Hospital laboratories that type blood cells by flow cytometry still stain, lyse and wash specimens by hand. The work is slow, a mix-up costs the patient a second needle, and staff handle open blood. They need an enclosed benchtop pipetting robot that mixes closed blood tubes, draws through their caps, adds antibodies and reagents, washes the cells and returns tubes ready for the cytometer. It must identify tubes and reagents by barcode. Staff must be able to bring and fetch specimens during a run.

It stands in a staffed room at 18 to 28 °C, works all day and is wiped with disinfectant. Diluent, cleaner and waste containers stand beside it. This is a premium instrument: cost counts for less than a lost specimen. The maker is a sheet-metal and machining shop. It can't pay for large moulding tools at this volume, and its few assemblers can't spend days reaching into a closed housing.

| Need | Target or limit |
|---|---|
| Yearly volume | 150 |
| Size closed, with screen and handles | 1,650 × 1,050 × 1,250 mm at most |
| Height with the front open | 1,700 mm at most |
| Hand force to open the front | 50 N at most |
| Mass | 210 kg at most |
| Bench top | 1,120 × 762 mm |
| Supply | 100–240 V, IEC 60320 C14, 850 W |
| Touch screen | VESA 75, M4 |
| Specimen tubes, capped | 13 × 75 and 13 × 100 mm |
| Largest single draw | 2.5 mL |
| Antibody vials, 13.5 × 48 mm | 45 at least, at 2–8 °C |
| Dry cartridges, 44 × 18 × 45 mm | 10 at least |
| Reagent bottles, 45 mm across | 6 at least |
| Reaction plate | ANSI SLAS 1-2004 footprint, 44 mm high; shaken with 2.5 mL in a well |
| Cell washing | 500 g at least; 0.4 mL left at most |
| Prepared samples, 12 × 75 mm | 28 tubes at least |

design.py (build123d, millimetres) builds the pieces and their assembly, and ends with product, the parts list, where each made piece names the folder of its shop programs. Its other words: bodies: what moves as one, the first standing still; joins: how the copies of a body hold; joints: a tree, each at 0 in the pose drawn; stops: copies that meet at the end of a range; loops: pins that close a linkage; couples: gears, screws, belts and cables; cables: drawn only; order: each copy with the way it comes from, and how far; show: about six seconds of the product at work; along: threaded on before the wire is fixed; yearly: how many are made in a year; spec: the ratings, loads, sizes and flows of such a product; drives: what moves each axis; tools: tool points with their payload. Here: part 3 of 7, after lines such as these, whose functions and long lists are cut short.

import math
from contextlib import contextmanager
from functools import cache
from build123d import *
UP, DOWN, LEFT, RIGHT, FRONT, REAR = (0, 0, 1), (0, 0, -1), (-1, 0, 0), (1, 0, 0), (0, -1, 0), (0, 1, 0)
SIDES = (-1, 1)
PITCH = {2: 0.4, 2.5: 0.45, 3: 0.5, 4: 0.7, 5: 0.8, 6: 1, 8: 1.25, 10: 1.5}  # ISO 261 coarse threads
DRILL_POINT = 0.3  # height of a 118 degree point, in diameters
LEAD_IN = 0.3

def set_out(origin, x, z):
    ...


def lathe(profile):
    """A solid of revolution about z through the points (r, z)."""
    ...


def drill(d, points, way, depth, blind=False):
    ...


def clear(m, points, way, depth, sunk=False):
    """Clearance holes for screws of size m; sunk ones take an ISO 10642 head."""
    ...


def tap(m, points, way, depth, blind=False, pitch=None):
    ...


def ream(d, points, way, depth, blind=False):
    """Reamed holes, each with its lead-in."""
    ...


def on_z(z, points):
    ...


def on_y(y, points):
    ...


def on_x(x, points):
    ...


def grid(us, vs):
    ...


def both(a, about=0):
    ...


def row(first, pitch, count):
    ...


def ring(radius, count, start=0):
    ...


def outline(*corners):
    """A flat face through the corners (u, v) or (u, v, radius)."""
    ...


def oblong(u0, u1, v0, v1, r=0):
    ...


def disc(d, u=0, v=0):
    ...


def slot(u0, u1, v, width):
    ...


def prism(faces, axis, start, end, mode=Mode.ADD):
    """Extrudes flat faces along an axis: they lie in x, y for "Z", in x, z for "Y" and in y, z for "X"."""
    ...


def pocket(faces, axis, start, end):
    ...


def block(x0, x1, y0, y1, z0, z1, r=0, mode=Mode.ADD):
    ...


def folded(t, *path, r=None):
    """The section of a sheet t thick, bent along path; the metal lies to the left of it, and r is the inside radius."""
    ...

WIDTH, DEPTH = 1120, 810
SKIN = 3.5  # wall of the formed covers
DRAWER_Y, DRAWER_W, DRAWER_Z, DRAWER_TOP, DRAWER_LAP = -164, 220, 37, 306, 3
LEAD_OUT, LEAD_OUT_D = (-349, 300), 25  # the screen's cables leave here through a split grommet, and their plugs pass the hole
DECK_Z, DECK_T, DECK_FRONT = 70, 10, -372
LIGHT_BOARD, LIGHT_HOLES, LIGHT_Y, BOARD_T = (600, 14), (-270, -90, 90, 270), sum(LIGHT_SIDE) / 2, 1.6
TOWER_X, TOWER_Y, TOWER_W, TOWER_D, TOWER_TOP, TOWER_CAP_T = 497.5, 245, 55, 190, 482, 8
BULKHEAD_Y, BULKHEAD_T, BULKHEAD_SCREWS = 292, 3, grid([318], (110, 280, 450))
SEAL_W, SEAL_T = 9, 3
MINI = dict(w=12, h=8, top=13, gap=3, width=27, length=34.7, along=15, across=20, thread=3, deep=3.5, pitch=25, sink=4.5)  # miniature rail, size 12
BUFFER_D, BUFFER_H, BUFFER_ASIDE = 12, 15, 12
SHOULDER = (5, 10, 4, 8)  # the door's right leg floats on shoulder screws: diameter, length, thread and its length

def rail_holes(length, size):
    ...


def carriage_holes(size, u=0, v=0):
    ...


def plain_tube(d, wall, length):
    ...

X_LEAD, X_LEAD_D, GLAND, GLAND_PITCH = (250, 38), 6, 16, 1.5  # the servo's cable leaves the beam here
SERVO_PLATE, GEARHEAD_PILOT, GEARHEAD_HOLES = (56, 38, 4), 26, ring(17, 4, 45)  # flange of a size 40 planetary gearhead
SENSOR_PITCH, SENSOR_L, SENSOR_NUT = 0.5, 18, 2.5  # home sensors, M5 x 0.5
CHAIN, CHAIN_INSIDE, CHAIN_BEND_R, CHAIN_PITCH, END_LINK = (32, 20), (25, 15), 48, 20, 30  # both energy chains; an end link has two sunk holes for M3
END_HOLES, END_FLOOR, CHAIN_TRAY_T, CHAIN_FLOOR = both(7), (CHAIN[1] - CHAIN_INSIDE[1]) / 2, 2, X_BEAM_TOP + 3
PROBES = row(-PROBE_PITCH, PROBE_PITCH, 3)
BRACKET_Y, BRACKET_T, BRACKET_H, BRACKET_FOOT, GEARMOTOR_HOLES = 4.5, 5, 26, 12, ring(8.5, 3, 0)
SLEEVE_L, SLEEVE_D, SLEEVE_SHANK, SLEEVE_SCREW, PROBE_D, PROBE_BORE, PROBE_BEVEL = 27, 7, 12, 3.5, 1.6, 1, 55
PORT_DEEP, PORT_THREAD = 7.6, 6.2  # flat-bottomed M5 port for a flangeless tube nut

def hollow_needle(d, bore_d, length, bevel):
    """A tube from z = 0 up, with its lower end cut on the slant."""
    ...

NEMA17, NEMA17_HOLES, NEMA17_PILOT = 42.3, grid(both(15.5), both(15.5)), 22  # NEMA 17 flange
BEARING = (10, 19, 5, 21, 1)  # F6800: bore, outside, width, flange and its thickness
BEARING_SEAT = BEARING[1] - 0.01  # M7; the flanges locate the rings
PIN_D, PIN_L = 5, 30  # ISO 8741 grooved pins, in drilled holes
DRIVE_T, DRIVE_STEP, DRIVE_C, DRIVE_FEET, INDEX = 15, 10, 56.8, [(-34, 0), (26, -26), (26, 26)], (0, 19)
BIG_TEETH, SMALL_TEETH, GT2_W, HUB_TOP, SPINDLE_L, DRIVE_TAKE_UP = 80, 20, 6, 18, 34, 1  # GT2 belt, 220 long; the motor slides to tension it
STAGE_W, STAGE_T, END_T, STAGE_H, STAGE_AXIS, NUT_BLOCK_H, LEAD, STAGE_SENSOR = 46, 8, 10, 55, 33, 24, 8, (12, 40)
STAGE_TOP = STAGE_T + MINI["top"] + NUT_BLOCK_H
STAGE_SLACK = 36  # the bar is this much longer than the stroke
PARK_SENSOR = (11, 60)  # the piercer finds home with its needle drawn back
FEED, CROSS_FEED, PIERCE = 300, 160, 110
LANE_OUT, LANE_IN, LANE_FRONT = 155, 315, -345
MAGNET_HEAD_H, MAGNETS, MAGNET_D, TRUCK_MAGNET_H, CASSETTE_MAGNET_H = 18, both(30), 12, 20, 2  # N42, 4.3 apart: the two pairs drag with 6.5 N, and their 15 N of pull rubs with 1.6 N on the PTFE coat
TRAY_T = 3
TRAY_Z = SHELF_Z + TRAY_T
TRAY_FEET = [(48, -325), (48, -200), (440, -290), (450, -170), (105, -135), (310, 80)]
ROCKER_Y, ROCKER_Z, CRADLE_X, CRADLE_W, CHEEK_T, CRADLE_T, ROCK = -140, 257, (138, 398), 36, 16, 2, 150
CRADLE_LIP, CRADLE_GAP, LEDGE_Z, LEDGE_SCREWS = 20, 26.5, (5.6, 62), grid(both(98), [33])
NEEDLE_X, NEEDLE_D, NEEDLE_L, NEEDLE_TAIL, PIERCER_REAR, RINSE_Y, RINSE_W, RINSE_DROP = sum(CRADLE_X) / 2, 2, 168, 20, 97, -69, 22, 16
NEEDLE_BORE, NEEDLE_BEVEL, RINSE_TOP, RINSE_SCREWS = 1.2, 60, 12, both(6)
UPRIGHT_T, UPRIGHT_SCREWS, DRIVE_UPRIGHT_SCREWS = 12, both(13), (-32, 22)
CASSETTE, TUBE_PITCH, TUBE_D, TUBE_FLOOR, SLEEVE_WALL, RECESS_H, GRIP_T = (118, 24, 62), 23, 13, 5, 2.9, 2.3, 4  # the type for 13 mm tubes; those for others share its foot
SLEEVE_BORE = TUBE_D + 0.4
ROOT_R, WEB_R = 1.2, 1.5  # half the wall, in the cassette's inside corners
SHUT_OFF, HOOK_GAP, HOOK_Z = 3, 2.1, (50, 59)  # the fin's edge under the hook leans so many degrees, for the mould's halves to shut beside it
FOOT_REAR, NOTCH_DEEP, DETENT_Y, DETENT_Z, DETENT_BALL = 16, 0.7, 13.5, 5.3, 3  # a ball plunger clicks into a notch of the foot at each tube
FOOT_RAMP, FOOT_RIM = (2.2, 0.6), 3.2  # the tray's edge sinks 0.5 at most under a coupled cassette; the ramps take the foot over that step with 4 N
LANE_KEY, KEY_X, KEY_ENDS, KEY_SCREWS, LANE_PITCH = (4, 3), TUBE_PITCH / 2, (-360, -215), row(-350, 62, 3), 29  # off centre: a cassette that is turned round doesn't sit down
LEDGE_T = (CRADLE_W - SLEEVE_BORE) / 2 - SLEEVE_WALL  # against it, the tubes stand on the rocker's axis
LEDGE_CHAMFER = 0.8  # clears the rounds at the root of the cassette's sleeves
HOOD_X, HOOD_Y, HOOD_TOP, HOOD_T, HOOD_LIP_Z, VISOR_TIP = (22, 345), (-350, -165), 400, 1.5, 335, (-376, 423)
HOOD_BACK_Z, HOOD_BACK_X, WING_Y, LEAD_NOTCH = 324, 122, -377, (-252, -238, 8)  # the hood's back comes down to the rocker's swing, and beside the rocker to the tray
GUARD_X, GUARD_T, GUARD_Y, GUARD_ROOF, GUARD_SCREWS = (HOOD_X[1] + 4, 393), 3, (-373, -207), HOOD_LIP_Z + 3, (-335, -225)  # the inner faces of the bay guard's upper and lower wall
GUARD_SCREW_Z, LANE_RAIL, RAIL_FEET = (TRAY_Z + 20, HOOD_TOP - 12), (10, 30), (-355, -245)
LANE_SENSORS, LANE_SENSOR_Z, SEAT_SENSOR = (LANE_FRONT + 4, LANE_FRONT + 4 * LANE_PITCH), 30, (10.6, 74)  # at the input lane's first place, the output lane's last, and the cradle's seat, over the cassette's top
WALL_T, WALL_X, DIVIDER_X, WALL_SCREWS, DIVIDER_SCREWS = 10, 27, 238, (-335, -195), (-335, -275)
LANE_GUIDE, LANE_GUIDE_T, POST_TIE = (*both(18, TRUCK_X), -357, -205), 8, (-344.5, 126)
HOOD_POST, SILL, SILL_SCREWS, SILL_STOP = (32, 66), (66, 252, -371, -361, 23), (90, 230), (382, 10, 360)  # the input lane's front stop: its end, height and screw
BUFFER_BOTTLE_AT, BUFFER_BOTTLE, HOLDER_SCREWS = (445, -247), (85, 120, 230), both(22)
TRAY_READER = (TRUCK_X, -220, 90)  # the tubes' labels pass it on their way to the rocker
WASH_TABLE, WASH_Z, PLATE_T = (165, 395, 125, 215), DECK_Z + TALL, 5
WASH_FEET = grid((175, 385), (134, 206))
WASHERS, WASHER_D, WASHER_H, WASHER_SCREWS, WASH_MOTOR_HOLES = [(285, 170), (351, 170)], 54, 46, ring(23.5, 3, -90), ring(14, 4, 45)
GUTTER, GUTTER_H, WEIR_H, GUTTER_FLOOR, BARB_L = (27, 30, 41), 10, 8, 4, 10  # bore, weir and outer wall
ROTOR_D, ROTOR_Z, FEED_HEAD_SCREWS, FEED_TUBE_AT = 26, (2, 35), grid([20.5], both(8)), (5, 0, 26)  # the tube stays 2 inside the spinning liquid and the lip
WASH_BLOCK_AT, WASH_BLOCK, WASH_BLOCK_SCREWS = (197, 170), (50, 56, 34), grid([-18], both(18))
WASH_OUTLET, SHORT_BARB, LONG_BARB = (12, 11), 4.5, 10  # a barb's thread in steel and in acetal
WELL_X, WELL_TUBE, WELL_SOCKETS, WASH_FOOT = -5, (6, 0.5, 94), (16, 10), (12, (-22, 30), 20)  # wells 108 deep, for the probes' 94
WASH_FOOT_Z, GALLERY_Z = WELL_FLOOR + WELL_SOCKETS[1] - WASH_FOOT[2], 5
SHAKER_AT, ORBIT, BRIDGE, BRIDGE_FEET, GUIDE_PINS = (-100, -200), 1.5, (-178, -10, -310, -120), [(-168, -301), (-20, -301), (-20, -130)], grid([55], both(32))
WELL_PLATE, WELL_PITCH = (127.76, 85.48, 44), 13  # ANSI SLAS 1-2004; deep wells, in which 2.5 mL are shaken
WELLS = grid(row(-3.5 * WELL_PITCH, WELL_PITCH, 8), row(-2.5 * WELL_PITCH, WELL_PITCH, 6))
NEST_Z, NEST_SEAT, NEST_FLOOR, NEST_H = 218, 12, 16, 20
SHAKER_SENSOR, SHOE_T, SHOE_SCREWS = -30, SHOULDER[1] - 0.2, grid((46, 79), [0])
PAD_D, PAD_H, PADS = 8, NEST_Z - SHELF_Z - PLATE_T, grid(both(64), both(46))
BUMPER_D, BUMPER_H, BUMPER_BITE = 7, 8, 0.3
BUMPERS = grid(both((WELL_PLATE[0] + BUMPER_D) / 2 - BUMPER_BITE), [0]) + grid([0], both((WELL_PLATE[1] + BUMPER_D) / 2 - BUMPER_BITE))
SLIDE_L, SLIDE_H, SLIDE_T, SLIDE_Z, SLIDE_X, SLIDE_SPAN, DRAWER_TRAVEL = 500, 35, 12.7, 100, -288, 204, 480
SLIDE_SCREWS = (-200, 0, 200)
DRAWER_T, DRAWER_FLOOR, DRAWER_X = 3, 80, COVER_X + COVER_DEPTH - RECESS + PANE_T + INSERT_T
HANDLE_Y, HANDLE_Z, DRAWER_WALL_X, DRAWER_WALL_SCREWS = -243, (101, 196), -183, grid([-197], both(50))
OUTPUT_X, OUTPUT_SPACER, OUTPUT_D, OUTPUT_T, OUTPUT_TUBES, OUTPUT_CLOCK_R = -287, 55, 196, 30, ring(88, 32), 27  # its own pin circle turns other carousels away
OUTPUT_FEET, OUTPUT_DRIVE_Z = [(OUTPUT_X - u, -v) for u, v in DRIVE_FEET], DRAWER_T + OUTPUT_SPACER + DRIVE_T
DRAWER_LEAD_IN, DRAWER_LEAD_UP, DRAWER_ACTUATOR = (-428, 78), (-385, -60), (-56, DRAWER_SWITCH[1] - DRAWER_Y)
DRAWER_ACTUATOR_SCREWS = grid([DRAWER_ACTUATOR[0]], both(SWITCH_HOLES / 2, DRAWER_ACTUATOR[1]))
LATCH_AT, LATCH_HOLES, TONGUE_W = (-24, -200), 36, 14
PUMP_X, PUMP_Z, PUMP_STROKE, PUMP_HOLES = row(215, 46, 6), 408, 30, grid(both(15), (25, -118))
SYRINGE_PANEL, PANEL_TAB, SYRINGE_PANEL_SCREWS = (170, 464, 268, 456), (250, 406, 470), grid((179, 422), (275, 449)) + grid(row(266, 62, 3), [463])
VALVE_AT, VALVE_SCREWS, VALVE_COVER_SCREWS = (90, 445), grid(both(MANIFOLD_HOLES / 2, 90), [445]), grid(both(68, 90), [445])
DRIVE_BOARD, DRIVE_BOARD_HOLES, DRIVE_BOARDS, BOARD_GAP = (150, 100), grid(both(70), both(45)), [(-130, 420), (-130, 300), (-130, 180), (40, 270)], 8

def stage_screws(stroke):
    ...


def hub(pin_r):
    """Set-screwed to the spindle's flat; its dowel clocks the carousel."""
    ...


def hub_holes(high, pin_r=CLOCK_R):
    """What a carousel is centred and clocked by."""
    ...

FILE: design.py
def stage_plate(motor, ear=False):
    t = STAGE_T if motor else END_T
    with BuildPart() as plate:
        half, high = STAGE_W / 2, PARK_SENSOR[1] + 6
        top = [(half, high, 2), (PARK_SENSOR[0] - 6, high, 2), (PARK_SENSOR[0] - 6, STAGE_H, 4.5)] if ear else [(half, STAGE_H, 2)]
        prism(outline((-half, 0, 2), (half, 0, 2), *top, (-half, STAGE_H, 2)), "X", 0, t)
        if ear:
            tap(5, on_x(t, [PARK_SENSOR]), RIGHT, t, pitch=SENSOR_PITCH)
        clear(4, on_x(t, grid(both(9), [STAGE_T / 2])), RIGHT, t)
        if motor:
            drill(NEMA17_PILOT + 0.2, [(STAGE_T, 0, STAGE_AXIS)], RIGHT, STAGE_T)
            clear(3, on_x(STAGE_T, [(u, STAGE_AXIS + v) for u, v in NEMA17_HOLES]), RIGHT, STAGE_T, sunk=True)
        else:
            ream(8.1, [(t, 0, STAGE_AXIS)], RIGHT, t)  # acetal: it steadies the screw's end
            tap(5, on_x(t, [STAGE_SENSOR]), RIGHT, t, pitch=SENSOR_PITCH)
    return plate.part


def make_stage_motor_plate():
    return stage_plate(True)


def make_piercer_motor_plate():
    return stage_plate(True, ear=True)


def make_stage_end_plate():
    return stage_plate(False)


NUT_FACE, NUT_HOLES = 10.5, both(8)


def make_nut_block():
    axis = STAGE_AXIS - STAGE_T - MINI["top"]
    with BuildPart() as carrier:
        block(-14, NUT_FACE, *both(MINI["width"] / 2), 0, NUT_BLOCK_H)
        drill(10.4, [(NUT_FACE, 0, axis)], RIGHT, NUT_FACE + 14)
        tap(3, on_x(NUT_FACE, [(0, axis + v) for v in NUT_HOLES]), RIGHT, 8, blind=True)
        clear(3, on_z(NUT_BLOCK_H, carriage_holes(MINI)), UP, NUT_BLOCK_H)
    return carrier.part


WING_T = 4


def make_magnet_head():
    """One magnet has its north pole up and one its south pole, so that a cassette couples in one place only."""
    with BuildPart() as head:
        block(*both(39), *both(13.5), MAGNET_HEAD_H - WING_T, MAGNET_HEAD_H, 4)
        block(*both(12), *both(13.5), 0, MAGNET_HEAD_H)
        clear(3, on_z(MAGNET_HEAD_H, carriage_holes(MINI)), UP, MAGNET_HEAD_H)
        drill(MAGNET_D + 0.1, on_z(MAGNET_HEAD_H - WING_T, grid(MAGNETS, [0])), DOWN, WING_T)
    return head.part


NEEDLE_UP = ROCKER_Z - TRAY_Z - STAGE_TOP


def make_needle_holder():
    """The needle is bonded in, and the two are changed as one."""
    with BuildPart() as holder:
        block(*both(12), *both(13.5), 0, MAGNET_HEAD_H)
        clear(3, on_z(MAGNET_HEAD_H, carriage_holes(MINI)), UP, MAGNET_HEAD_H)
        drill(NEEDLE_D + 0.1, [(12, 0, NEEDLE_UP)], RIGHT, 24)
    return holder.part


def make_needle():
    """It pierces a cap while the cassette lies on its back, and its valve lets the tube breathe; a probe then draws through the slit, with the cassette upright."""
    return hollow_needle(NEEDLE_D, NEEDLE_BORE, NEEDLE_L, NEEDLE_BEVEL)


def make_rinse_block():
    """Buffer runs down the upright bore over the parked needle's tip; it is sucked away at the bore's foot, and through the needle."""
    high = ROCKER_Z - TRAY_Z
    with BuildPart() as rinse:
        block(*both(RINSE_W / 2), *both(5), 0, high + RINSE_TOP)
        drill(NEEDLE_D + 0.4, [(0, -5, high)], FRONT, 10)
        drill(3.5, [(0, 0, high + RINSE_TOP)], UP, RINSE_TOP + RINSE_DROP, blind=True)
        tap(5, [(0, 0, high + RINSE_TOP)], UP, SHORT_BARB + 1.5, blind=True)
        tap(5, [(-RINSE_W / 2, 0, high - RINSE_DROP)], LEFT, RINSE_W / 2 - 2.5, blind=True)
        tap(4, on_z(0, grid(RINSE_SCREWS, [0])), DOWN, 12, blind=True)
    return rinse.part


# ---------------------------------------------------------------- specimen transport

DRIVE_UPRIGHT_X, UPRIGHT_X = CRADLE_X[1] + HUB_TOP + DRIVE_T, CRADLE_X[0] - 1 - UPRIGHT_T
PIERCER_FEET = [(NEEDLE_X + v, PIERCER_REAR - u) for u, v in stage_screws(PIERCE)]
DIVIDER_FEET = grid([DIVIDER_X], DIVIDER_SCREWS)
TRAY_UNDER_SCREWS = (grid([WALL_X], WALL_SCREWS) + [(u, HOOD_Y[0] + WALL_T / 2) for u in (HOOD_POST[0] + 9, HOOD_POST[1] - 9)] + grid((*SILL_SCREWS, SILL_STOP[2]), [sum(SILL[2:4]) / 2])
                     + grid([GUARD_X[1] - LANE_RAIL[0] / 2], RAIL_FEET)
                     + [(UPRIGHT_X + UPRIGHT_T / 2, ROCKER_Y + v) for v in UPRIGHT_SCREWS] + [(DRIVE_UPRIGHT_X + UPRIGHT_T / 2, ROCKER_Y + v) for v in DRIVE_UPRIGHT_SCREWS] + [(NEEDLE_X + u, RINSE_Y) for u in RINSE_SCREWS])


def make_tray():
    """The cassettes slide on it, dragged by the magnets below."""
    with BuildPart() as tray:
        prism(outline((HOOD_X[0] - 2, -373, 3), (415, -373, 3), (415, -318, 4), (512, -318, 3), (512, -150, 3), (445, -150, 4), (445, -70, 3), (325, -45, 10), (325, PIERCER_REAR + 12, 3), (243, PIERCER_REAR + 12, 3),
                      (243, -45, 10), (120, -100, 6), (98, -124, 6), (98, -160, 10), (HOOD_X[0] - 2, -160, 3)), "Z", 0, TRAY_T)
        pocket(oblong(CRADLE_X[0] - 1, CRADLE_X[1] + 1, *both(CRADLE_GAP, ROCKER_Y), 1), "Z", 0, TRAY_T)
        clear(5, on_z(TRAY_T, TRAY_FEET), UP, TRAY_T)
        clear(4, on_z(0, TRAY_UNDER_SCREWS + DIVIDER_FEET), DOWN, TRAY_T, sunk=True)
        clear(2, on_z(0, grid([LANE_IN + KEY_X], KEY_SCREWS)), DOWN, TRAY_T, sunk=True)
        tap(3, on_z(TRAY_T, PIERCER_FEET + [(BUFFER_BOTTLE_AT[0] + u, BUFFER_BOTTLE_AT[1]) for u in HOLDER_SCREWS]), UP, TRAY_T)
    return tray.part


def make_lane_key():
    width, high = LANE_KEY
    with BuildPart() as key:
        block(*both(width / 2), *KEY_ENDS, 0, high)
        tap(2, on_z(0, grid([0], KEY_SCREWS)), DOWN, high)
    return key.part


def make_lane_guide():
    """Between the lanes. The truck sheds a cassette by running on where that can't follow: here half the magnets' pitch aside and then rearward, so that like poles never meet; in the cradle, rearward."""
    x0, x1, y0, y1 = LANE_GUIDE
    with BuildPart() as guide:
        prism(outline((x0, y0, 2), (x1, y0, 2), (x1, y1, 8), (x0, y1, 8)), "Z", 0, LANE_GUIDE_T)
        clear(4, on_z(LANE_GUIDE_T, DIVIDER_FEET), UP, LANE_GUIDE_T)
        tap(5, on_z(LANE_GUIDE_T, [TRAY_READER[:2]]), UP, LANE_GUIDE_T)
    return guide.part


CRADLE_HALF, CHEEK_SCREWS = ROCKER_Z - TRAY_Z, both(35)

def make_cradle():
    t, w, h, half = CRADLE_T, CRADLE_W / 2, CRADLE_HALF, (CRADLE_X[1] - CRADLE_X[0]) / 2
    with BuildPart() as cradle:
        prism(folded(t, (-CRADLE_LIP, -h - t), (w + t, -h - t), (w + t, h + t), (-w, h + t)), "X", -half, half)
        drill(SLEEVE_D + 3, [(0, 0, h + t)], UP, t)
        tap(5, [(0, w + t, SEAT_SENSOR[1] - h)], REAR, t, pitch=SENSOR_PITCH)
        clear(4, on_y(w + t, grid(both(half - CHEEK_T / 2), CHEEK_SCREWS) + [(u, v - h) for u, v in LEDGE_SCREWS]), REAR, t)
    return cradle.part


def make_ledge():
    """On the cradle's back, over the cassette's foot: the cassette lies on it, and hangs on it when rocked past level. z counts from the cradle's floor."""
    half = (CRADLE_X[1] - CRADLE_X[0]) / 2 - CHEEK_T - 1
    with BuildPart() as ledge:
        prism(oblong(-half, half, *LEDGE_Z, 1) - oblong(*both(half - 20), LEDGE_Z[0] + 9, LEDGE_Z[1] - 9, 5), "Y", -LEDGE_T, 0)
        chamfer(ledge.faces().sort_by(Axis.Y)[0].outer_wire().edges(), LEDGE_CHAMFER)
        tap(4, on_y(0, LEDGE_SCREWS), REAR, LEDGE_T)
        tap(5, [(0, DETENT_Y - CRADLE_W / 2, LEDGE_Z[0])], DOWN, 9)
    return ledge.part


def make_cheek():
    w, h = CRADLE_W / 2, CRADLE_HALF - 3
    with BuildPart() as cheek:
        block(*both(CHEEK_T / 2), -w, w, -h, h)
        ream(BEARING[0] + 0.01, [(CHEEK_T / 2, 0, 0)], RIGHT, CHEEK_T)
        tap(4, on_y(w, grid([0], CHEEK_SCREWS)), REAR, 10, blind=True)
        tap(5, [(0, -w, 0)], FRONT, w - 3)
    return cheek.part


def make_rocker_upright():
    with BuildPart() as upright:
        prism(outline((-20, 0), (20, 0), (14, CRADLE_HALF + 14, 10), (-14, CRADLE_HALF + 14, 10)), "X", 0, UPRIGHT_T)
        ream(BEARING[0] + 0.1, [(UPRIGHT_T, 0, CRADLE_HALF)], RIGHT, UPRIGHT_T)  # acetal: the stub runs in it
        tap(4, on_z(0, grid([UPRIGHT_T / 2], UPRIGHT_SCREWS)), DOWN, 12, blind=True)
    return upright.part


def make_drive_upright():
    with BuildPart() as upright:
        prism(oblong(-42, 33, 0, CRADLE_HALF + 35, 2), "X", 0, UPRIGHT_T)
        pocket(slot(CRADLE_HALF - INDEX[1], CRADLE_HALF, 0, 24).rotate(Axis.Z, 90), "X", 0, UPRIGHT_T)
        tap(5, on_x(0, [(u, CRADLE_HALF + v) for u, v in DRIVE_FEET]), LEFT, UPRIGHT_T)
        tap(4, on_z(0, grid([UPRIGHT_T / 2], DRIVE_UPRIGHT_SCREWS)), DOWN, 12, blind=True)
    return upright.part


def hood_wall(front, rear, screws, base, sensor):
    """A plate that carries the hood and one lane's sensor."""
    high = HOOD_TOP - HOOD_T - base
    prism(outline((front, 0), (rear, 0), (rear, high), (front, high, 3)), "X", *both(WALL_T / 2))
    tap(4, on_z(0, grid([0], screws)), DOWN, 12, blind=True)
    tap(4, on_z(high, grid([0], screws)), UP, 12, blind=True)
    tap(5, [(WALL_T / 2, sensor, TRAY_Z + LANE_SENSOR_Z - base)], RIGHT, WALL_T, pitch=SENSOR_PITCH)


def make_hood_wall():
    """The bay's left side; its wing reaches forward to the door, and the leads pass through the notch in its top."""
    top = HOOD_TOP - HOOD_T - TRAY_Z
    with BuildPart() as wall:
        hood_wall(WING_Y, HOOD_Y[1] - 5, WALL_SCREWS, TRAY_Z, LANE_SENSORS[1])
        pocket(oblong(*LEAD_NOTCH[:2], *both(LEAD_NOTCH[2], top), 3), "X", *both(WALL_T / 2))
        clear(4, on_x(WALL_T / 2, [POST_TIE]), RIGHT, WALL_T)
    return wall.part


def make_lane_divider():
    with BuildPart() as divider:
        hood_wall(HOOD_Y[0] + HOOD_T, -262, DIVIDER_SCREWS, TRAY_Z + LANE_GUIDE_T, LANE_SENSORS[0])
    return divider.part


def make_hood_post():
    with BuildPart() as post:
        block(0, HOOD_POST[1] - HOOD_POST[0], 0, WALL_T, 0, HOOD_LIP_Z - 1 - TRAY_Z)
        tap(4, on_z(0, grid((9, HOOD_POST[1] - HOOD_POST[0] - 9), [WALL_T / 2])), DOWN, 12, blind=True)
        tap(4, [(0, POST_TIE[0] - HOOD_Y[0], POST_TIE[1])], LEFT, 9, blind=True)
    return post.part


def make_sill():
    """Before the output lane, and lower before the input lane: it stops the cassettes in both."""
    (left, step_x, front, rear, high), (right, low, screw) = SILL, SILL_STOP
    with BuildPart() as sill:
        prism(outline((left, 0), (right, 0), (right, low), (step_x, low, 2), (step_x, high, 2), (left, high)), "Y", *both((rear - front) / 2))
        tap(4, on_z(0, grid(SILL_SCREWS, [0])), DOWN, 12, blind=True)
        tap(4, [(screw, 0, 0)], DOWN, low)
    return sill.part


def make_lane_rail():
    """The input lane's right side; it carries the bay guard."""
    width, high = LANE_RAIL
    with BuildPart() as rail:
        block(-width, 0, *GUARD_Y, 0, high)
        tap(4, on_z(0, grid([-width / 2], RAIL_FEET)), DOWN, 12, blind=True)
        tap(3, on_x(0, grid(GUARD_SCREWS, [GUARD_SCREW_Z[0] - TRAY_Z])), RIGHT, width)
    return rail.part


def make_bay_guard():
    """Clear, and bent hot. With hood, wall and door guard it fences the bay off from the probes' room, so that cassettes go in and out during a run"""
    t, (upper, lower) = GUARD_T, (x + GUARD_T for x in GUARD_X)
    with BuildPart() as guard:
        prism(folded(t, (lower, TRAY_Z), (lower, GUARD_ROOF), (upper, GUARD_ROOF), (upper, HOOD_TOP - 1), r=4), "Y", GUARD_Y[0], HOOD_Y[1])
        pocket(oblong(GUARD_Y[1], 0, 0, HOOD_BACK_Z, 4), "X", GUARD_X[1], lower)  # the rocker swings through here
        for x, z in zip((lower, upper), GUARD_SCREW_Z):
            drill(4, on_x(x, grid(GUARD_SCREWS, [z])), RIGHT, t)
    return guard.part


def make_hood():
    """Its back shuts the bay off from the probes' room down to the rocker, which pushes with 20 N at most; its right flange takes the bay guard."""
    t, (front, rear), (left, right), floor = HOOD_T, HOOD_Y, HOOD_X, TRAY_Z + 1 - HOOD_TOP
    with BuildPart() as hood:
        prism(folded(t, (rear, floor), (rear, 0), (front, 0), (front, HOOD_LIP_Z + t - HOOD_TOP), (front - 18, HOOD_LIP_Z + t - HOOD_TOP)), "X", left, right)
        prism(folded(t, (GUARD_X[0], -20), (GUARD_X[0], 0), (right - 10, 0)), "Y", front + 2 * t + 1, rear - 2 * t - 1)
        pocket(oblong(HOOD_BACK_X, WIDTH, 2 * floor, HOOD_BACK_Z - HOOD_TOP, 6), "Y", rear - t, rear)
        block(left, WALL_X + WALL_T / 2 + 0.5, WING_Y, front + 2 * t + 1, floor, 0, mode=Mode.SUBTRACT)  # for the wall's wing
        clear(4, on_z(0, grid([WALL_X], WALL_SCREWS) + grid([DIVIDER_X], DIVIDER_SCREWS)), UP, t)
        tap(3, on_x(GUARD_X[0], grid(GUARD_SCREWS, [GUARD_SCREW_Z[1] - HOOD_TOP])), RIGHT, t)
    return hood.part


def make_visor():
    """Its lip leans out to the pane; a slit parts a horn from the left end."""
    root, left = Vector(0, HOOD_Y[0] + 1, 0), HOOD_X[0] - 1
    lip = Vector(0, VISOR_TIP[0], VISOR_TIP[1] - HOOD_TOP) - root
    flat, tip = set_out(root, RIGHT, Vector(RIGHT).cross(lip)), lip.length + 1
    with BuildPart() as visor:
        prism(folded(HOOD_T, (VISOR_TIP[0], VISOR_TIP[1] - HOOD_TOP), (root.Y, 0), (HOOD_Y[0] + 28, 0)), "X", left, HOOD_X[1] + 6)
        for cut in (outline((left - 1, 4), (30, 4), (46, tip), (left - 1, tip)), outline((64, 4), (67, 4), (78, tip), (64, tip))):
            extrude(flat * cut, 2 * HOOD_T, both=True, mode=Mode.SUBTRACT)
        clear(4, on_z(HOOD_T, [(WALL_X, WALL_SCREWS[0]), (DIVIDER_X, DIVIDER_SCREWS[0])]), UP, HOOD_T)
    return visor.part


TUBES = row(-2 * TUBE_PITCH, TUBE_PITCH, 5)


def cassette_foot(inset=0, r=4):
    return oblong(*both(CASSETTE[0] / 2 - inset), inset - CASSETTE[1] / 2, FOOT_REAR - inset, r)


def cassette_fin():
    """At the right end; the hook is cut from it."""
    return Solid.extrude_taper(oblong(CASSETTE[0] / 2 - 5, CASSETTE[0] / 2 + 7, *both(2)), (0, 0, CASSETTE[2]), 0.6)


def cassette_recess():
    """What is open from below: the hollow underside with a ring round each magnet, the way for the lane's key, the ramps at front and rear, and the room under the hook."""
    r, end, (run, rise) = MAGNET_D / 2 + 0.1, CASSETTE[0] / 2 + 0.5, FOOT_RAMP
    (tip, top), root, lean = HOOK_Z, CASSETTE[0] / 2 - 1, math.tan(math.radians(SHUT_OFF))
    hook = root + top * lean + HOOK_GAP
    with BuildPart() as recess:
        extrude(cassette_foot(FOOT_RIM, 1.5), RECESS_H, taper=2)
        fillet(recess.edges().group_by(Axis.Z)[-1], ROOT_R)
        extrude(oblong(root, root + 12, *both(5)), top, taper=SHUT_OFF)
        pocket(outline((hook, top), (hook + (top - tip) * lean, tip), (root + 12, tip), (root + 12, top)), "Y", *both(5))
        add([Pos(u, 0) * lathe([(r + 0.1, 0.5), (r + 1.6, 0.5), (r + 1.7, RECESS_H), (r, RECESS_H)]) for u in MAGNETS], mode=Mode.SUBTRACT)
        extrude(oblong(*both(LANE_KEY[0] / 2 + 0.6, KEY_X), -CASSETTE[1] / 2 - 1, FOOT_REAR + 1), LANE_KEY[1] + 0.4, taper=SHUT_OFF)
        for edge, s in zip((-CASSETTE[1] / 2, FOOT_REAR), SIDES):
            prism(outline((edge - s * run, 0), (edge + s * run, 0), (edge + s * run / 2, 1.5 * rise)), "X", *both(end))
    return recess.part


def make_cassette():
    length, width, high = CASSETTE
    r, wall, lean = SLEEVE_BORE / 2, SLEEVE_WALL, (high - TUBE_FLOOR) * math.tan(math.radians(0.6))
    notch = NOTCH_DEEP * math.tan(math.radians(60))
    tapered = lambda face, z, draft: extrude(Pos(0, 0, z) * face, high - z, taper=draft, mode=Mode.PRIVATE)
    with BuildPart() as cassette:
        slab = extrude(cassette_foot(-10), TUBE_FLOOR, mode=Mode.PRIVATE)
        add(slab)
        add([tapered(oblong(TUBES[0], TUBES[-1], *both(1.4)), TUBE_FLOOR, 0.6), cassette_fin()])
        add([Pos(u, 0) * lathe([(0, TUBE_FLOOR), (r + wall, TUBE_FLOOR), (r + wall - lean, high), (0, high)]) for u in TUBES])
        fillet(cassette.edges().filter_by_position(Axis.X, *both(length / 2)).filter_by_position(Axis.Z, TUBE_FLOOR + 1, high - 1), WEB_R)
        fillet(cassette.faces().filter_by(Plane.XY).sort_by(Axis.Z)[1].inner_wires()[0].edges(), ROOT_R)
        add(slab - extrude(cassette_foot(), TUBE_FLOOR, taper=1, mode=Mode.PRIVATE), mode=Mode.SUBTRACT)
        add([Pos(u, 0) * lathe([(0, TUBE_FLOOR), (r, TUBE_FLOOR), (r + lean, high), (0, high)]) for u in TUBES], mode=Mode.SUBTRACT)
        fillet(cassette.edges(Select.LAST).group_by(Axis.Z)[0], ROOT_R)
        add(cassette_recess(), mode=Mode.SUBTRACT)
        pocket([outline((u, TUBE_FLOOR - NOTCH_DEEP), (u + notch, TUBE_FLOOR), (u - notch, TUBE_FLOOR)) for u in TUBES], "Y", r + wall + ROOT_R + 0.4, FOOT_REAR)
        pocket([outline((u - 4, 12, ROOT_R), (u + 4, 12, ROOT_R), (u + 4 + lean, high), (u - 4 - lean, high)) for u in TUBES], "Y", -width, 0)  # the tubes' labels are read here
    return cassette.part


GRIP_HOLE = TUBE_D - 1.4


def make_tube_grip():
    """Rubber on the cassette's top: it centres each tube and holds it with about 12 N, more than a cap drags on needle or probe."""
    with BuildPart() as grip:
        prism(slot(TUBES[0], TUBES[-1], 0, 18) - [disc(GRIP_HOLE, u) for u in TUBES], "Z", 0, GRIP_T)
    return grip.part


def make_bottle_holder():
    t, x, y = HOOD_T, BUFFER_BOTTLE[0] / 2 + 2.5, BUFFER_BOTTLE[1] / 2 + 2.5
    with BuildPart() as holder:
        prism(folded(t, (-x, 26), (-x, 0), (x, 0), (x, 26)), "Y", *both(y - 2 * t - 1))
        prism(folded(t, (-y, 26), (-y, 0), (y, 0), (y, 26)), "X", *both(x - 2 * t - 1))
        clear(3, on_z(t, grid(HOLDER_SCREWS, [0])), UP, t)
        drill(12, [(*(a - b for a, b in zip(TRAY_FEET[2], BUFFER_BOTTLE_AT)), t)], UP, t)  # round a screw of the tray
    return holder.part


# ---------------------------------------------------------------- cell washers and probe wash


WASH_WELLS = [(WASH_BLOCK_AT[0] + WELL_X, WASH_BLOCK_AT[1] + y) for y in PROBES]


def make_wash_table():
    with BuildPart() as table:
        block(*WASH_TABLE, 0, PLATE_T, 5)
        clear(5, on_z(PLATE_T, WASH_FEET), UP, PLATE_T, sunk=True)
        drill(16.2, on_z(PLATE_T, WASHERS), UP, PLATE_T)
        drill(WELL_TUBE[0] + 2, on_z(PLATE_T, WASH_WELLS), UP, PLATE_T)
        clear(3, on_z(PLATE_T, [(x + u, y + v) for x, y in WASHERS for u, v in WASH_MOTOR_HOLES]), UP, PLATE_T, sunk=True)
        clear(3, on_z(0, [(x + u, y + v) for x, y in WASHERS for u, v in WASHER_SCREWS]), DOWN, PLATE_T)
        clear(4, on_z(0, [(WASH_BLOCK_AT[0] + u, WASH_BLOCK_AT[1] + v) for u, v in WASH_BLOCK_SCREWS]), DOWN, PLATE_T)
    return table.part


ROTOR_CUP, ROTOR_NECK, ROTOR_BELLY, ROTOR_SUMP, ROTOR_BORE = 18, 16, (24, 30), (3, 16.5), (5.01, 13.5)  # sump and bore: diameter, and height of the end
ROTOR_SCREW_Z, ROTOR_SCREW_L, ROTOR_RELIEF = 7, 6, (4, 5)  # the set screw lies deep, and the open bore over it offsets its weight


def rotor_floor(r):
    """The floor falls to the sump at a drill point's slope."""
    return ROTOR_BELLY[0] - (ROTOR_CUP / 2 - r) * 2 * DRILL_POINT


def make_wash_rotor():
    """An overflow bowl: spinning, it keeps 330 microlitres under its bored lip and sheds the rest. Sample and buffer are fed at full speed, 50 microlitres a second;
    at 600 g cells of 7 micrometres reach the wall against five times that flow. A sudden stop stirs them up, and at rest they gather in the sump."""
    r, (low, high), cup, neck, sump, shaft = ROTOR_D / 2, ROTOR_Z, ROTOR_CUP / 2, ROTOR_NECK / 2, ROTOR_SUMP[0] / 2, ROTOR_BORE[0] / 2
    with BuildPart() as rotor:
        add(lathe([(shaft, low), (r - 0.5, low), (r, low + 0.5), (r, high - 0.5), (r - 0.5, high), (neck, high), (neck, ROTOR_BELLY[1]), (cup, ROTOR_BELLY[1]), (cup, ROTOR_BELLY[0]),
                   (sump, rotor_floor(sump)), (sump, ROTOR_SUMP[1] + DRILL_POINT * 2 * sump), (0, ROTOR_SUMP[1]), (0, ROTOR_BORE[1]), (shaft, ROTOR_BORE[1])]))
        drill(ROTOR_RELIEF[0], [(0, r, ROTOR_SCREW_Z)], REAR, ROTOR_RELIEF[1], blind=True)
        tap(3, [(0, r, ROTOR_SCREW_Z)], REAR, r - 1.5)
    return rotor.part


def make_gutter():
    """Catches what the rotor sheds; its floor is level with the outlet, and its weir keeps the liquid off the motor."""
    r = WASHER_D / 2
    with BuildPart() as gutter:
        prism(disc(WASHER_D) & oblong(-r, r, -r, GUTTER_FLAT), "Z", 0, GUTTER_H)
        pocket(disc(GUTTER[2]), "Z", WEIR_H, GUTTER_H)
        pocket(disc(GUTTER[2]) - disc(GUTTER[1]), "Z", GUTTER_FLOOR, WEIR_H)
        pocket(disc(GUTTER[0]), "Z", 0, WEIR_H)
        clear(3, on_z(GUTTER_H, WASHER_SCREWS), UP, GUTTER_H)
        tap(5, [(0, GUTTER_FLAT, GUTTER_H / 2)], REAR, SHORT_BARB + 0.8, blind=True)
    return gutter.part


GUTTER_FLAT, SPLASH_BORE, SPLASH_MOUTH, SPLASH_LID, SPLASH_LIP = 26.5, 38, 16, 4, GUTTER_H - 2.5


def splash_profile():
    r, lip = WASHER_D / 2, GUTTER[2] / 2 - 0.1
    return [(lip - 0.3, SPLASH_LIP), (lip, SPLASH_LIP + 0.3), (lip, GUTTER_H), (r - 0.5, GUTTER_H), (r, GUTTER_H + 0.5), (r, WASHER_H - 2), (r - 2, WASHER_H)]


def make_splash_housing():
    """Its lip reaches down into the gutter, so that nothing runs into the joint."""
    high = WASHER_H
    with BuildPart() as housing:
        add(lathe([(SPLASH_BORE / 2, SPLASH_LIP), *splash_profile(), (SPLASH_MOUTH / 2, high), (SPLASH_MOUTH / 2, high - SPLASH_LID), (SPLASH_BORE / 2, high - SPLASH_LID)]))
        tap(3, on_z(GUTTER_H, WASHER_SCREWS), DOWN, 7, blind=True)
        tap(3, on_z(high, FEED_HEAD_SCREWS), UP, 6, blind=True)
    return housing.part


FEED_HEAD_H, FEED_HEAD_EAR, FEED_HEAD_STEP = 12, 6, 14


def make_feed_head():
    """Holds the feed tube upright beside the probe's way; with two screws out the two lift straight off."""
    with BuildPart() as head:
        block(1.5, 24, *both(11.5), 0, FEED_HEAD_H, 2)
        block(FEED_HEAD_STEP, 24, *both(11.5), FEED_HEAD_EAR, FEED_HEAD_H, mode=Mode.SUBTRACT)
        clear(3, on_z(FEED_HEAD_EAR, FEED_HEAD_SCREWS), UP, FEED_HEAD_EAR)
        drill(NEEDLE_D + 0.05, [(*FEED_TUBE_AT[:2], FEED_HEAD_H)], UP, FEED_HEAD_H)
    return head.part


FEED_TUBE_L, FEED_TUBE_BEVEL = 42, 30


def make_feed_tube():
    return hollow_needle(NEEDLE_D, NEEDLE_BORE, FEED_TUBE_L, FEED_TUBE_BEVEL)


WELL_SOCKET = WELL_TUBE[0] - 0.1


def make_wash_block():
    width, length, high = WASH_BLOCK
    with BuildPart() as wash:
        block(*both(width / 2), *both(length / 2), 0, high, 4)
        pocket(oblong(-12, 20, *both(22), 5.5), "Z", high - 4, high)
        pocket(oblong(4, 20, -22, length / 2 - LONG_BARB - 1, 5.5), "Z", 8, high)
        drill(WELL_TUBE[0] - 2 * WELL_TUBE[1], on_z(high - 4, grid([WELL_X], PROBES)), UP, high - 4)
        ream(WELL_SOCKET, on_z(0, grid([WELL_X], PROBES)), DOWN, WELL_SOCKETS[0], blind=True)
        tap(5, on_y(length / 2, [WASH_OUTLET]), REAR, LONG_BARB + 2)
        tap(4, on_z(0, WASH_BLOCK_SCREWS), DOWN, 12, blind=True)
    return wash.part


def make_well_tube():
    return plain_tube(*WELL_TUBE)


def make_wash_foot():
    """Closes the three wells, and feeds them from one gallery."""
    width, (front, rear), high = WASH_FOOT
    with BuildPart() as foot:
        block(*both(width / 2), front, rear, 0, high)
        ream(WELL_SOCKET, on_z(high, grid([0], PROBES)), UP, WELL_SOCKETS[1], blind=True)
        drill(2, on_z(high, grid([0], PROBES)), UP, high - GALLERY_Z - 1, blind=True)
        drill(4.2, [(0, rear, GALLERY_Z)], REAR, rear - PROBES[0] + 1, blind=True)
        tap(5, [(0, rear, GALLERY_Z)], REAR, LONG_BARB + 1.5, blind=True)
    return foot.part


# ---------------------------------------------------------------- reaction plate shaker


def make_bridge():
    x, y = SHAKER_AT
    with BuildPart() as bridge:
        block(*BRIDGE, 0, PLATE_T, 6)
        clear(5, on_z(PLATE_T, BRIDGE_FEET), UP, PLATE_T)
        drill(NEMA17_PILOT + 0.3, [(x, y, PLATE_T)], UP, PLATE_T)
        clear(3, on_z(PLATE_T, [(x + u, y + v) for u, v in NEMA17_HOLES]), UP, PLATE_T, sunk=True)
        tap(4, on_z(PLATE_T, [(x + u, y + v) for u, v in SHOE_SCREWS]), UP, PLATE_T)
        tap(5, [(x + SHAKER_SENSOR, y, PLATE_T)], UP, PLATE_T, pitch=SENSOR_PITCH)
        clear(3, on_z(PLATE_T, [(x + u, y + v) for u, v in PADS]), UP, PLATE_T)
    return bridge.part


def pad_profile():
    r = PAD_D / 2
    return [(r - LEAD_IN, 0), (r, LEAD_IN), (r, PAD_H - LEAD_IN), (r - LEAD_IN, PAD_H)]


def make_thrust_pad():
    """The nest slides on four of these, outside the plate's corners: its weight and a hand's push go to the bridge, and the motor's shaft only drives."""
    with BuildPart() as pad:
        add(lathe([(0, 0), *pad_profile(), (0, PAD_H)]))
        tap(3, [(0, 0, 0)], DOWN, 9, blind=True)
    return pad.part


def make_guide_shoe():
    """It slides along x on two shoulder screws, and the nest's two pins slide in it along y: the nest can't turn, and every well has the same orbit."""
    (near, _), (far, _), (x, y), play = *SHOE_SCREWS, GUIDE_PINS[1], ORBIT + 0.5
    with BuildPart() as shoe:
        prism(outline((near - 8, -10, 3), (x - 8, -20, 6.5), (x - 8, -y - 9, 3), (x + 8, -y - 9, 3), (far + 8, -8, 3), (far + 8, 8, 3), (x + 8, y + 9, 3), (x - 8, y + 9, 3), (x - 8, 20, 6.5), (near - 8, 10, 3)), "Z", 0, SHOE_T)
        pocket([slot(*both(play, u), v, SHOULDER[0] + 0.15) for u, v in SHOE_SCREWS], "Z", 0, SHOE_T)
        pocket([Pos(p) * slot(*both(play), 0, PIN_D + 0.15).rotate(Axis.Z, 90) for p in GUIDE_PINS], "Z", 0, SHOE_T)
    return shoe.part


ECCENTRIC_LOW, ECCENTRIC_FLANGE, ECCENTRIC_D, ECCENTRIC_SCREW = -15.5, -7.5, 26, -11.5
WEIGHT_R, WEIGHT_T, WEIGHT_SCREWS = 37, 5, grid(both(9.8), [0])


def make_counterweight():
    """Opposite the throw, it balances most of the nest's 1.3 kg mm; its edge is the shaker's index."""
    with BuildPart() as weight:
        with BuildSketch() as plan:
            add([disc(2 * WEIGHT_R) & oblong(-WEIGHT_R, 0, *both(WEIGHT_R)), disc(ECCENTRIC_D + 4)])
            fillet([v for v in plan.vertices() if abs(v.X) < 0.01], 2)
        extrude(amount=WEIGHT_T)
        drill(12.7, [(0, 0, WEIGHT_T)], UP, WEIGHT_T)
        clear(3, on_z(WEIGHT_T, WEIGHT_SCREWS), UP, WEIGHT_T, sunk=True)
    return weight.part


def eccentric_profile():
    r, seat, top = ECCENTRIC_D / 2, BEARING[0] / 2 + 0.003, NEST_SEAT + 2
    return [(r - 0.4, ECCENTRIC_LOW), (r, ECCENTRIC_LOW + 0.4), (r, ECCENTRIC_FLANGE), (6.2, ECCENTRIC_FLANGE), (6.2, -1), (seat, -1), (seat, top - 0.5), (seat - 0.5, top)]


def make_eccentric():
    """The motor's bore lies off the bearing seat; z = 0 is the nest's underside."""
    with BuildPart() as crank:
        add(lathe([(0, ECCENTRIC_LOW), *eccentric_profile(), (0, NEST_SEAT + 2)]))
        ream(5.01, [(-ORBIT, 0, ECCENTRIC_LOW)], DOWN, NEST_SEAT + 2 - ECCENTRIC_LOW)
        tap(3, on_z(ECCENTRIC_LOW, WEIGHT_SCREWS), DOWN, ECCENTRIC_FLANGE - ECCENTRIC_LOW)
        tap(3, [(-ORBIT, ECCENTRIC_D / 2, ECCENTRIC_SCREW)], REAR, ECCENTRIC_D / 2 - 1.5)
    return crank.part


def make_nest():
    """The corners are relieved for any plate to ANSI SLAS 1-2004, and four bumpers grip its sides."""
    a, b = WELL_PLATE[0] / 2 + 0.25, WELL_PLATE[1] / 2 + 0.25
    with BuildPart() as nest:
        block(*both(73), *both(52), 0, NEST_H, 6)
        pocket([oblong(-a, a, -b, b), *(disc(7, *p) for p in grid(both(a - 2), both(b - 2)))], "Z", NEST_FLOOR, NEST_H)
        pocket([disc(BUMPER_D - 0.2, *p) for p in BUMPERS], "Z", NEST_H - BUMPER_H, NEST_H)
        pocket(disc(28), "Z", NEST_SEAT, NEST_H)
        ream(BEARING_SEAT, [(0, 0, NEST_SEAT)], UP, NEST_SEAT)
        drill(PIN_D, on_z(NEST_FLOOR, GUIDE_PINS), UP, NEST_FLOOR)
    return nest.part


def make_plate_lid():
    length, width, _ = WELL_PLATE
    with BuildPart() as lid:
        block(*both(length / 2 + 2.5), *both(width / 2 + 2.5), -4, 3, 5)
        pocket(oblong(*both(length / 2 + 0.3), *both(width / 2 + 0.3), 3.3), "Z", -4, 0)
        drill(5, on_z(0, WELLS), DOWN, 3)
    return lid.part


# ---------------------------------------------------------------- output drawer


def make_slide_bracket():
    with BuildPart() as bracket:
        prism(outline((0, 0), (25, 0), (25, 4), (4, 4), (4, 50), (0, 50)), "X", *both(SLIDE_L / 2 - 2))
        clear(4, on_y(4, grid(SLIDE_SCREWS, [SLIDE_Z - DECK_Z])), REAR, 4)
        clear(4, on_z(4, grid(both(170), [15])), UP, 4)
        drill(7, [(DRAWER_LEAD_IN[0] - SLIDE_X, 0, DRAWER_LEAD_IN[1] - DECK_Z)], FRONT, 4)  # the carousel's cable goes under the tray here
    return bracket.part


def make_drawer_tray():
    """y counts from the drawer's middle and z from the tray's underside; the latch's bolt drops through its tongue."""
    t, half, front = DRAWER_T, SLIDE_SPAN / 2 - SLIDE_T, -DRAWER_X
    with BuildPart() as tray:
        prism(folded(t, (-half, 38), (-half, 0), (half, 0), (half, 38)), "X", front + 2 * t + 1, SLIDE_X + SLIDE_L / 2 - 10)
        prism(folded(t, (front, 20), (front, 0), (front + 20, 0)), "Y", *both(half - 2 * t - 1))
        prism(oblong(*both(half + 10), 10, 160, 3), "X", front, front + t)
        block(LATCH_AT[0] - 40, LATCH_AT[0] + 8, *both(TONGUE_W / 2, LATCH_AT[1] - DRAWER_Y), 0, t, 4)
        drill(6, [(LATCH_AT[0], LATCH_AT[1] - DRAWER_Y, t)], UP, t)
        for s in SIDES:
            clear(4, on_y(s * half, [(SLIDE_X + u, SLIDE_Z - DRAWER_FLOOR) for u in SLIDE_SCREWS]), (0, s, 0), t)
        clear(5, on_x(front, [(HANDLE_Y - DRAWER_Y, z - DRAWER_FLOOR) for z in HANDLE_Z]), LEFT, t)
        pocket(slot(*both(8, DRAWER_LEAD_UP[0]), DRAWER_LEAD_UP[1], 12), "Z", 0, t)
        clear(5, on_z(t, OUTPUT_FEET), UP, t)
        tap(3, on_z(t, DRAWER_WALL_SCREWS + DRAWER_ACTUATOR_SCREWS), UP, t)
    return tray.part


def make_drawer_front():
    with BuildPart() as front:
        prism(oblong(*both(DRAWER_W / 2), DRAWER_Z, DRAWER_TOP, 6), "X", -DRAWER_T, 0)
        clear(5, on_x(0, grid([HANDLE_Y - DRAWER_Y], HANDLE_Z)), RIGHT, DRAWER_T)
    return front.part


def make_drawer_wall():
    """The drawer's back, behind the carousel."""
    with BuildPart() as wall:
        prism(folded(2, (-24, 0), (0, 0), (0, 212)), "Y", *both(80))
        clear(3, on_z(2, [(x - DRAWER_WALL_X, y) for x, y in DRAWER_WALL_SCREWS]), UP, 2)
    return wall.part


def make_output_hub():
    return hub(OUTPUT_CLOCK_R)


def make_output_carousel():
    with BuildPart() as carousel:
        prism(disc(OUTPUT_D), "Z", 0, OUTPUT_T)
        pocket([disc(12.6, *p) for p in OUTPUT_TUBES], "Z", 5, OUTPUT_T)  # for tubes 12 x 75
        pocket(disc(154) - disc(68), "Z", 5, OUTPUT_T)
        hub_holes(OUTPUT_T, OUTPUT_CLOCK_R)
    return carousel.part


# ---------------------------------------------------------------- fluidics and electronics


def make_syringe_panel():
    with BuildPart() as panel:
        prism([oblong(*SYRINGE_PANEL, 3), oblong(*PANEL_TAB[:2], PUMP_Z, PANEL_TAB[2], 3)], "Y", -BULKHEAD_T, 0)
        pocket([outline((x - 14, PUMP_Z - 111, 2), (x + 14, PUMP_Z - 111, 2), (x + 14, PUMP_Z + 14, 13.9), (x - 14, PUMP_Z + 14, 13.9)) for x in PUMP_X], "Y", -BULKHEAD_T, 0)
        clear(3, on_y(0, [(x + u, PUMP_Z + v) for x in PUMP_X[:4] for u, v in PUMP_HOLES]), REAR, BULKHEAD_T)
        clear(3, on_y(0, SYRINGE_PANEL_SCREWS), REAR, BULKHEAD_T)
    return panel.part


def make_valve_cover():
    with BuildPart() as cover:
        prism(folded(HOOD_T, (76, 0), (58, 0), (58, -36), (-58, -36), (-58, 0), (-76, 0)), "Z", -42, 40)
        clear(3, on_y(0, [(x - VALVE_AT[0], 0) for x, _ in VALVE_COVER_SCREWS]), REAR, HOOD_T)
    return cover.part


def make_drive_board():
    with BuildPart() as board:
        block(*both(DRIVE_BOARD[0] / 2), *both(DRIVE_BOARD[1] / 2), 0, BOARD_T)
        drill(3.2, on_z(BOARD_T, DRIVE_BOARD_HOLES), UP, BOARD_T)
    return board.part


# ---------------------------------------------------------------- bought parts, to their catalogue sizes

STANDARD = {"Cap": "ISO4762", "Button": "ISO7380", "Countersunk": "ISO10642", "Set": "ISO4026"}
CAP_HEAD, KEY = {3: 5.5, 4: 7, 5: 8.5, 6: 10, 8: 13, 10: 16}, {2: 1.3, 3: 2, 4: 2.5, 5: 3, 6: 4, 8: 5}


def hexagon(flats):
    return outline(*ring(flats / math.sqrt(3), 6))


def turned(*profile):
    with BuildPart() as piece:
        add(lathe(profile))
    return piece.part


def threads(m, points, way, length, male=False, pitch=None):
    """Threads that start at points on a face that looks along way, and run in from it."""
    return [{"male": male, "d": m, "pitch": pitch or PITCH[m], "from": list(p), "to": [c - w * length for c, w in zip(p, way)]} for p in points]

def make_screw(kind, m, length):
    r, tip = m / 2, [(0, -length), (0.38 * m, -length), (m / 2, 0.12 * m - length)]
    head = {"Cap": lambda h=CAP_HEAD.get(m, 0) / 2: [(r, 0), (h, 0), (h, m), (0, m)],
            "Button": lambda: [(r, 0), (0.95 * m, 0), (0.95 * m, 0.1 * m), (0.75 * m, 0.38 * m), (0.42 * m, 0.55 * m), (0, 0.55 * m)],
            "Countersunk": lambda: [(r, -0.62 * m), (1.12 * m, 0), (0, 0)],
            "Set": lambda: [(r, 0), (0, 0)]}[kind]()
    top = head[-1][1]
    with BuildPart() as screw:
        add(lathe(tip + head))
        pocket(hexagon({"Cap": 0.8 * m, "Set": m / 2}.get(kind) or KEY[m]), "Z", top - 0.4 * m, top)
    return screw.part


def make_shoulder_screw():
    """The shoulder's end lies on z = 0."""
    d, length, m, thread = SHOULDER
    with BuildPart() as screw:
        add(lathe([(0, -thread), (1.5, -thread), (m / 2, 0.5 - thread), (m / 2, -2), (1.5, -2), (1.5, 0), (d / 2, 0), (d / 2, length), (4.5, length), (4.5, length + 4), (0, length + 4)]))
        pocket(hexagon(2.5), "Z", length + 2, length + 4)
    return screw.part


def make_nut(flats=16, m=10, high=5):
    with BuildPart() as nut:
        prism(hexagon(flats) - disc(m), "Z", 0, high)
    return nut.part


def make_dowel(d, length):
    c = min(0.5, d / 10)
    return turned((0, 0), (d / 2 - c, 0), (d / 2, c), (d / 2, length - c), (d / 2 - c, length), (0, length))


def make_grooved_pin():
    """Its lower half is grooved; the three ridges are drawn as an even swell"""
    r = PIN_D / 2
    return turned((0, 0), (r - 0.5, 0), (r + 0.035, 1), (r + 0.035, PIN_L / 2 - 2), (r, PIN_L / 2 - 1), (r, PIN_L - 0.5), (r - 0.5, PIN_L), (0, PIN_L))


def make_magnet(high, d=MAGNET_D):
    return turned((0, 0), (d / 2, 0), (d / 2, high), (0, high))


DETENT_L = 12


def make_ball_plunger():
    """Its nose lies on z = 0, and the ball is drawn as it sits in a notch."""
    r = DETENT_BALL / 2
    with BuildPart() as plunger:
        add(lathe([(0, 0), (1.9, 0), (2.5, 0.6), (2.5, DETENT_L), (0, DETENT_L)]))
        with Locations((0, 0, TUBE_FLOOR - NOTCH_DEEP + r / math.sin(math.radians(60)) - DETENT_Z)):
            Sphere(r)
        pocket(hexagon(2.5), "Z", DETENT_L - 2, DETENT_L)
    return plunger.part


def make_bumper():
    return turned((0, 0), (BUMPER_D / 2, 0), (BUMPER_D / 2, BUMPER_H), (0, BUMPER_H))


SPACER_THREAD = 12


def make_hexagon_spacer():
    with BuildPart() as spacer:
        prism(hexagon(8), "Z", 0, OUTPUT_SPACER)
        for z, way in ((0, DOWN), (OUTPUT_SPACER, UP)):
            drill(5, [(0, 0, z)], way, SPACER_THREAD)
    return spacer.part


def make_barb(thread):
    return turned((1, -thread), (2.5, -thread), (2.5, 0), (4, 0), (4, 3), (1.4, 3), (1.4, 6), (1.8, 6), (1.3, BARB_L), (1, BARB_L))


TUBE_NUT_THREAD = 5


def make_tube_nut():
    """With its ferrule, which grips the hose and seals on the port's floor; z = 0 is the port's mouth."""
    return turned((1.25, -PORT_DEEP), (2, -PORT_DEEP), (2, -TUBE_NUT_THREAD), (2.5, -TUBE_NUT_THREAD), (2.5, 1), (2.9, 1), (2.9, 9), (1.25, 9))


def make_gland():
    r = X_LEAD_D / 2 + 0.05
    with BuildPart() as gland:
        add(lathe([(r, -8), (GLAND / 2, -8), (GLAND / 2, 0), (7.6, 0), (7.6, 5.5), (10.6, 5.5), (10.6, 19), (7.6, 25), (r, 25)]))
        prism(hexagon(19) - disc(2 * r), "Z", 0, 3.5)
    return gland.part


def make_hose_grommet():
    return turned((1.3, -5), (1.9, -5), (2.15, -4), (2.15, 0), (3.8, 0), (3.8, 1.5), (1.3, 1.5))


def make_cable_bush():
    return turned((2.6, -5), (3.3, -5), (3.6, -4), (3.6, 0), (3.9, 0), (3.9, 1), (2.6, 1))


def make_split_grommet():
    """The cover's outside lies on z = 0."""
    r = LEAD_OUT_D / 2 + 0.1
    return turned((6, -SKIN - 2), (r + 1.4, -SKIN - 2), (r + 1.4, -SKIN), (r, -SKIN), (r, 0), (r + 3, 0), (r + 3, 2), (6, 2))


def make_seal():
    with BuildPart() as seal:
        block(*both(TOWER_X - TOWER_W / 2 - 1), *both(SEAL_W / 2), 0, SEAL_T)
    return seal.part


def make_chain_end():
    """An end link, open above; the chain runs along x."""
    with BuildPart() as link:
        block(*both(END_LINK / 2), *both(CHAIN[0] / 2), 0, CHAIN[1])
        block(*both(END_LINK / 2), *both(CHAIN_INSIDE[0] / 2), END_FLOOR, CHAIN[1], mode=Mode.SUBTRACT)
        clear(3, on_z(END_FLOOR, grid(END_HOLES, [0])), UP, END_FLOOR, sunk=True)
    return link.part


FOOT_STUD = 80


def make_foot():
    return turned((0, 0), (20, 0), (20, 9), (16, 12), (5, 12), (5, FOOT_STUD), (0, FOOT_STUD))


def make_buffer():
    return turned((0, -6), (2, -6), (2, 0), (BUFFER_D / 2, 0), (BUFFER_D / 2, BUFFER_H), (0, BUFFER_H))


def make_standoff():
    with BuildPart() as standoff:
        prism(hexagon(5.5), "Z", 0, BOARD_GAP)
        prism(disc(3), "Z", -6, 0)
        drill(3, [(0, 0, BOARD_GAP)], UP, 6)
    return standoff.part


KNOB_STUD = 20


def make_knob():
    return turned((0, -KNOB_STUD), (2.5, -KNOB_STUD), (2.5, 0), (10, 0), (10, 6), (15, 9), (15, 18), (13, 20), (0, 20))


def make_home_sensor():
    return turned((0, -SENSOR_L), (2.5, -SENSOR_L), (2.5, 0), (0, 0))


def rail_section(size, grow=0):
    w, h, neck = size["w"] / 2 + grow, size["h"] + grow, size["h"] * 0.6
    half = [(w, 0), (w, neck - 1.2 + grow), (w - 1.2, neck), (w, neck + 1.2 - grow), (w, h)]
    return outline(*half, *[(-u, v) for u, v in half[::-1]])


def make_rail(length, size):
    m, holes = size["thread"], on_z(size["h"], grid(rail_holes(length, size), [0]))
    with BuildPart() as rail:
        prism(rail_section(size), "X", *both(length / 2))
        drill(CAP_HEAD[m] + 0.5, holes, UP, size["sink"])
        clear(m, holes, UP, size["h"])
    return rail.part


def make_carriage(size):
    with BuildPart() as carriage:
        prism(oblong(*both(size["width"] / 2), size["gap"], size["top"]) - rail_section(size, 0.05), "X", *both(size["length"] / 2))
        drill(size["thread"], on_z(size["top"], carriage_holes(size)), UP, size["deep"] + 1)
    return carriage.part


def make_inner_ring():
    bore_d, _, width, _, flange = BEARING
    return turned((bore_d / 2, flange - width), (6.4, flange - width), (6.4, -2.5), (7.4, -1.5), (6.4, -0.5), (6.4, flange), (bore_d / 2, flange))


def make_outer_ring():
    """The flange lies on z = 0."""
    _, outside, width, rim, flange = BEARING
    return turned((6.5, flange - width), (outside / 2, flange - width), (outside / 2, 0), (rim / 2, 0), (rim / 2, flange), (6.5, flange), (6.5, -0.53), (7.47, -1.5), (6.5, -2.47))


# Motors: the flange's face lies on z = 0 and the shaft points up. Each is (side or diameter, length, pilot, shaft, shaft length, thread, holes).
STEPPER, SERVO = (NEMA17, 40, NEMA17_PILOT, 5, 24, 3, NEMA17_HOLES), (40, 70, GEARHEAD_PILOT, 10, 26, 4, GEARHEAD_HOLES)
GEARMOTOR, WASH_MOTOR = (22, 90, 10, 4, 19.5, 2, GEARMOTOR_HOLES), (38, 45, 16, 5, 18, 3, WASH_MOTOR_HOLES)
MOTOR_DEEP, SERVO_L = 5, {"X": 170, "Y": 150}  # a servo's length from its gearhead's shaft


def make_motor(size, square=True):
    side, length, pilot, shaft, _, m, holes = size
    a, c = side / 2, side / 2 - side / 10
    with BuildPart() as motor:
        prism(outline((a, -c), (a, c), (c, a), (-c, a), (-a, c), (-a, -c), (-c, -a), (c, -a)) if square else disc(side), "Z", -length, 0)
        prism(disc(pilot), "Z", 0, 2)
        drill(shaft + 0.1, [(0, 0, 2)], UP, 32.5)
        drill(m, on_z(0, holes), UP, MOTOR_DEEP)
    return motor.part


def make_servo(length):
    """A right-angle gearhead, with its motor along -x."""
    side, high = SERVO[:2]
    with BuildPart() as servo:
        add(make_motor(SERVO))
        prism(oblong(*both(side / 2), -high, side - high, 3), "X", -length, -side / 4)
    return servo.part


SHAFT_FLAT = 0.5


def make_shaft(size, flat=True):
    """The flat, for the set screw, looks along y."""
    r, length = size[3] / 2, size[4]
    with BuildPart() as shaft:
        prism(disc(2 * r), "Z", -30, length)
        if flat:
            block(-r, r, r - SHAFT_FLAT, r, 6, length, mode=Mode.SUBTRACT)
    return shaft.part


def screw_stepper(stroke):
    return (*STEPPER[:3], 8, stroke + STAGE_SLACK + 2 * STAGE_T, *STEPPER[5:])
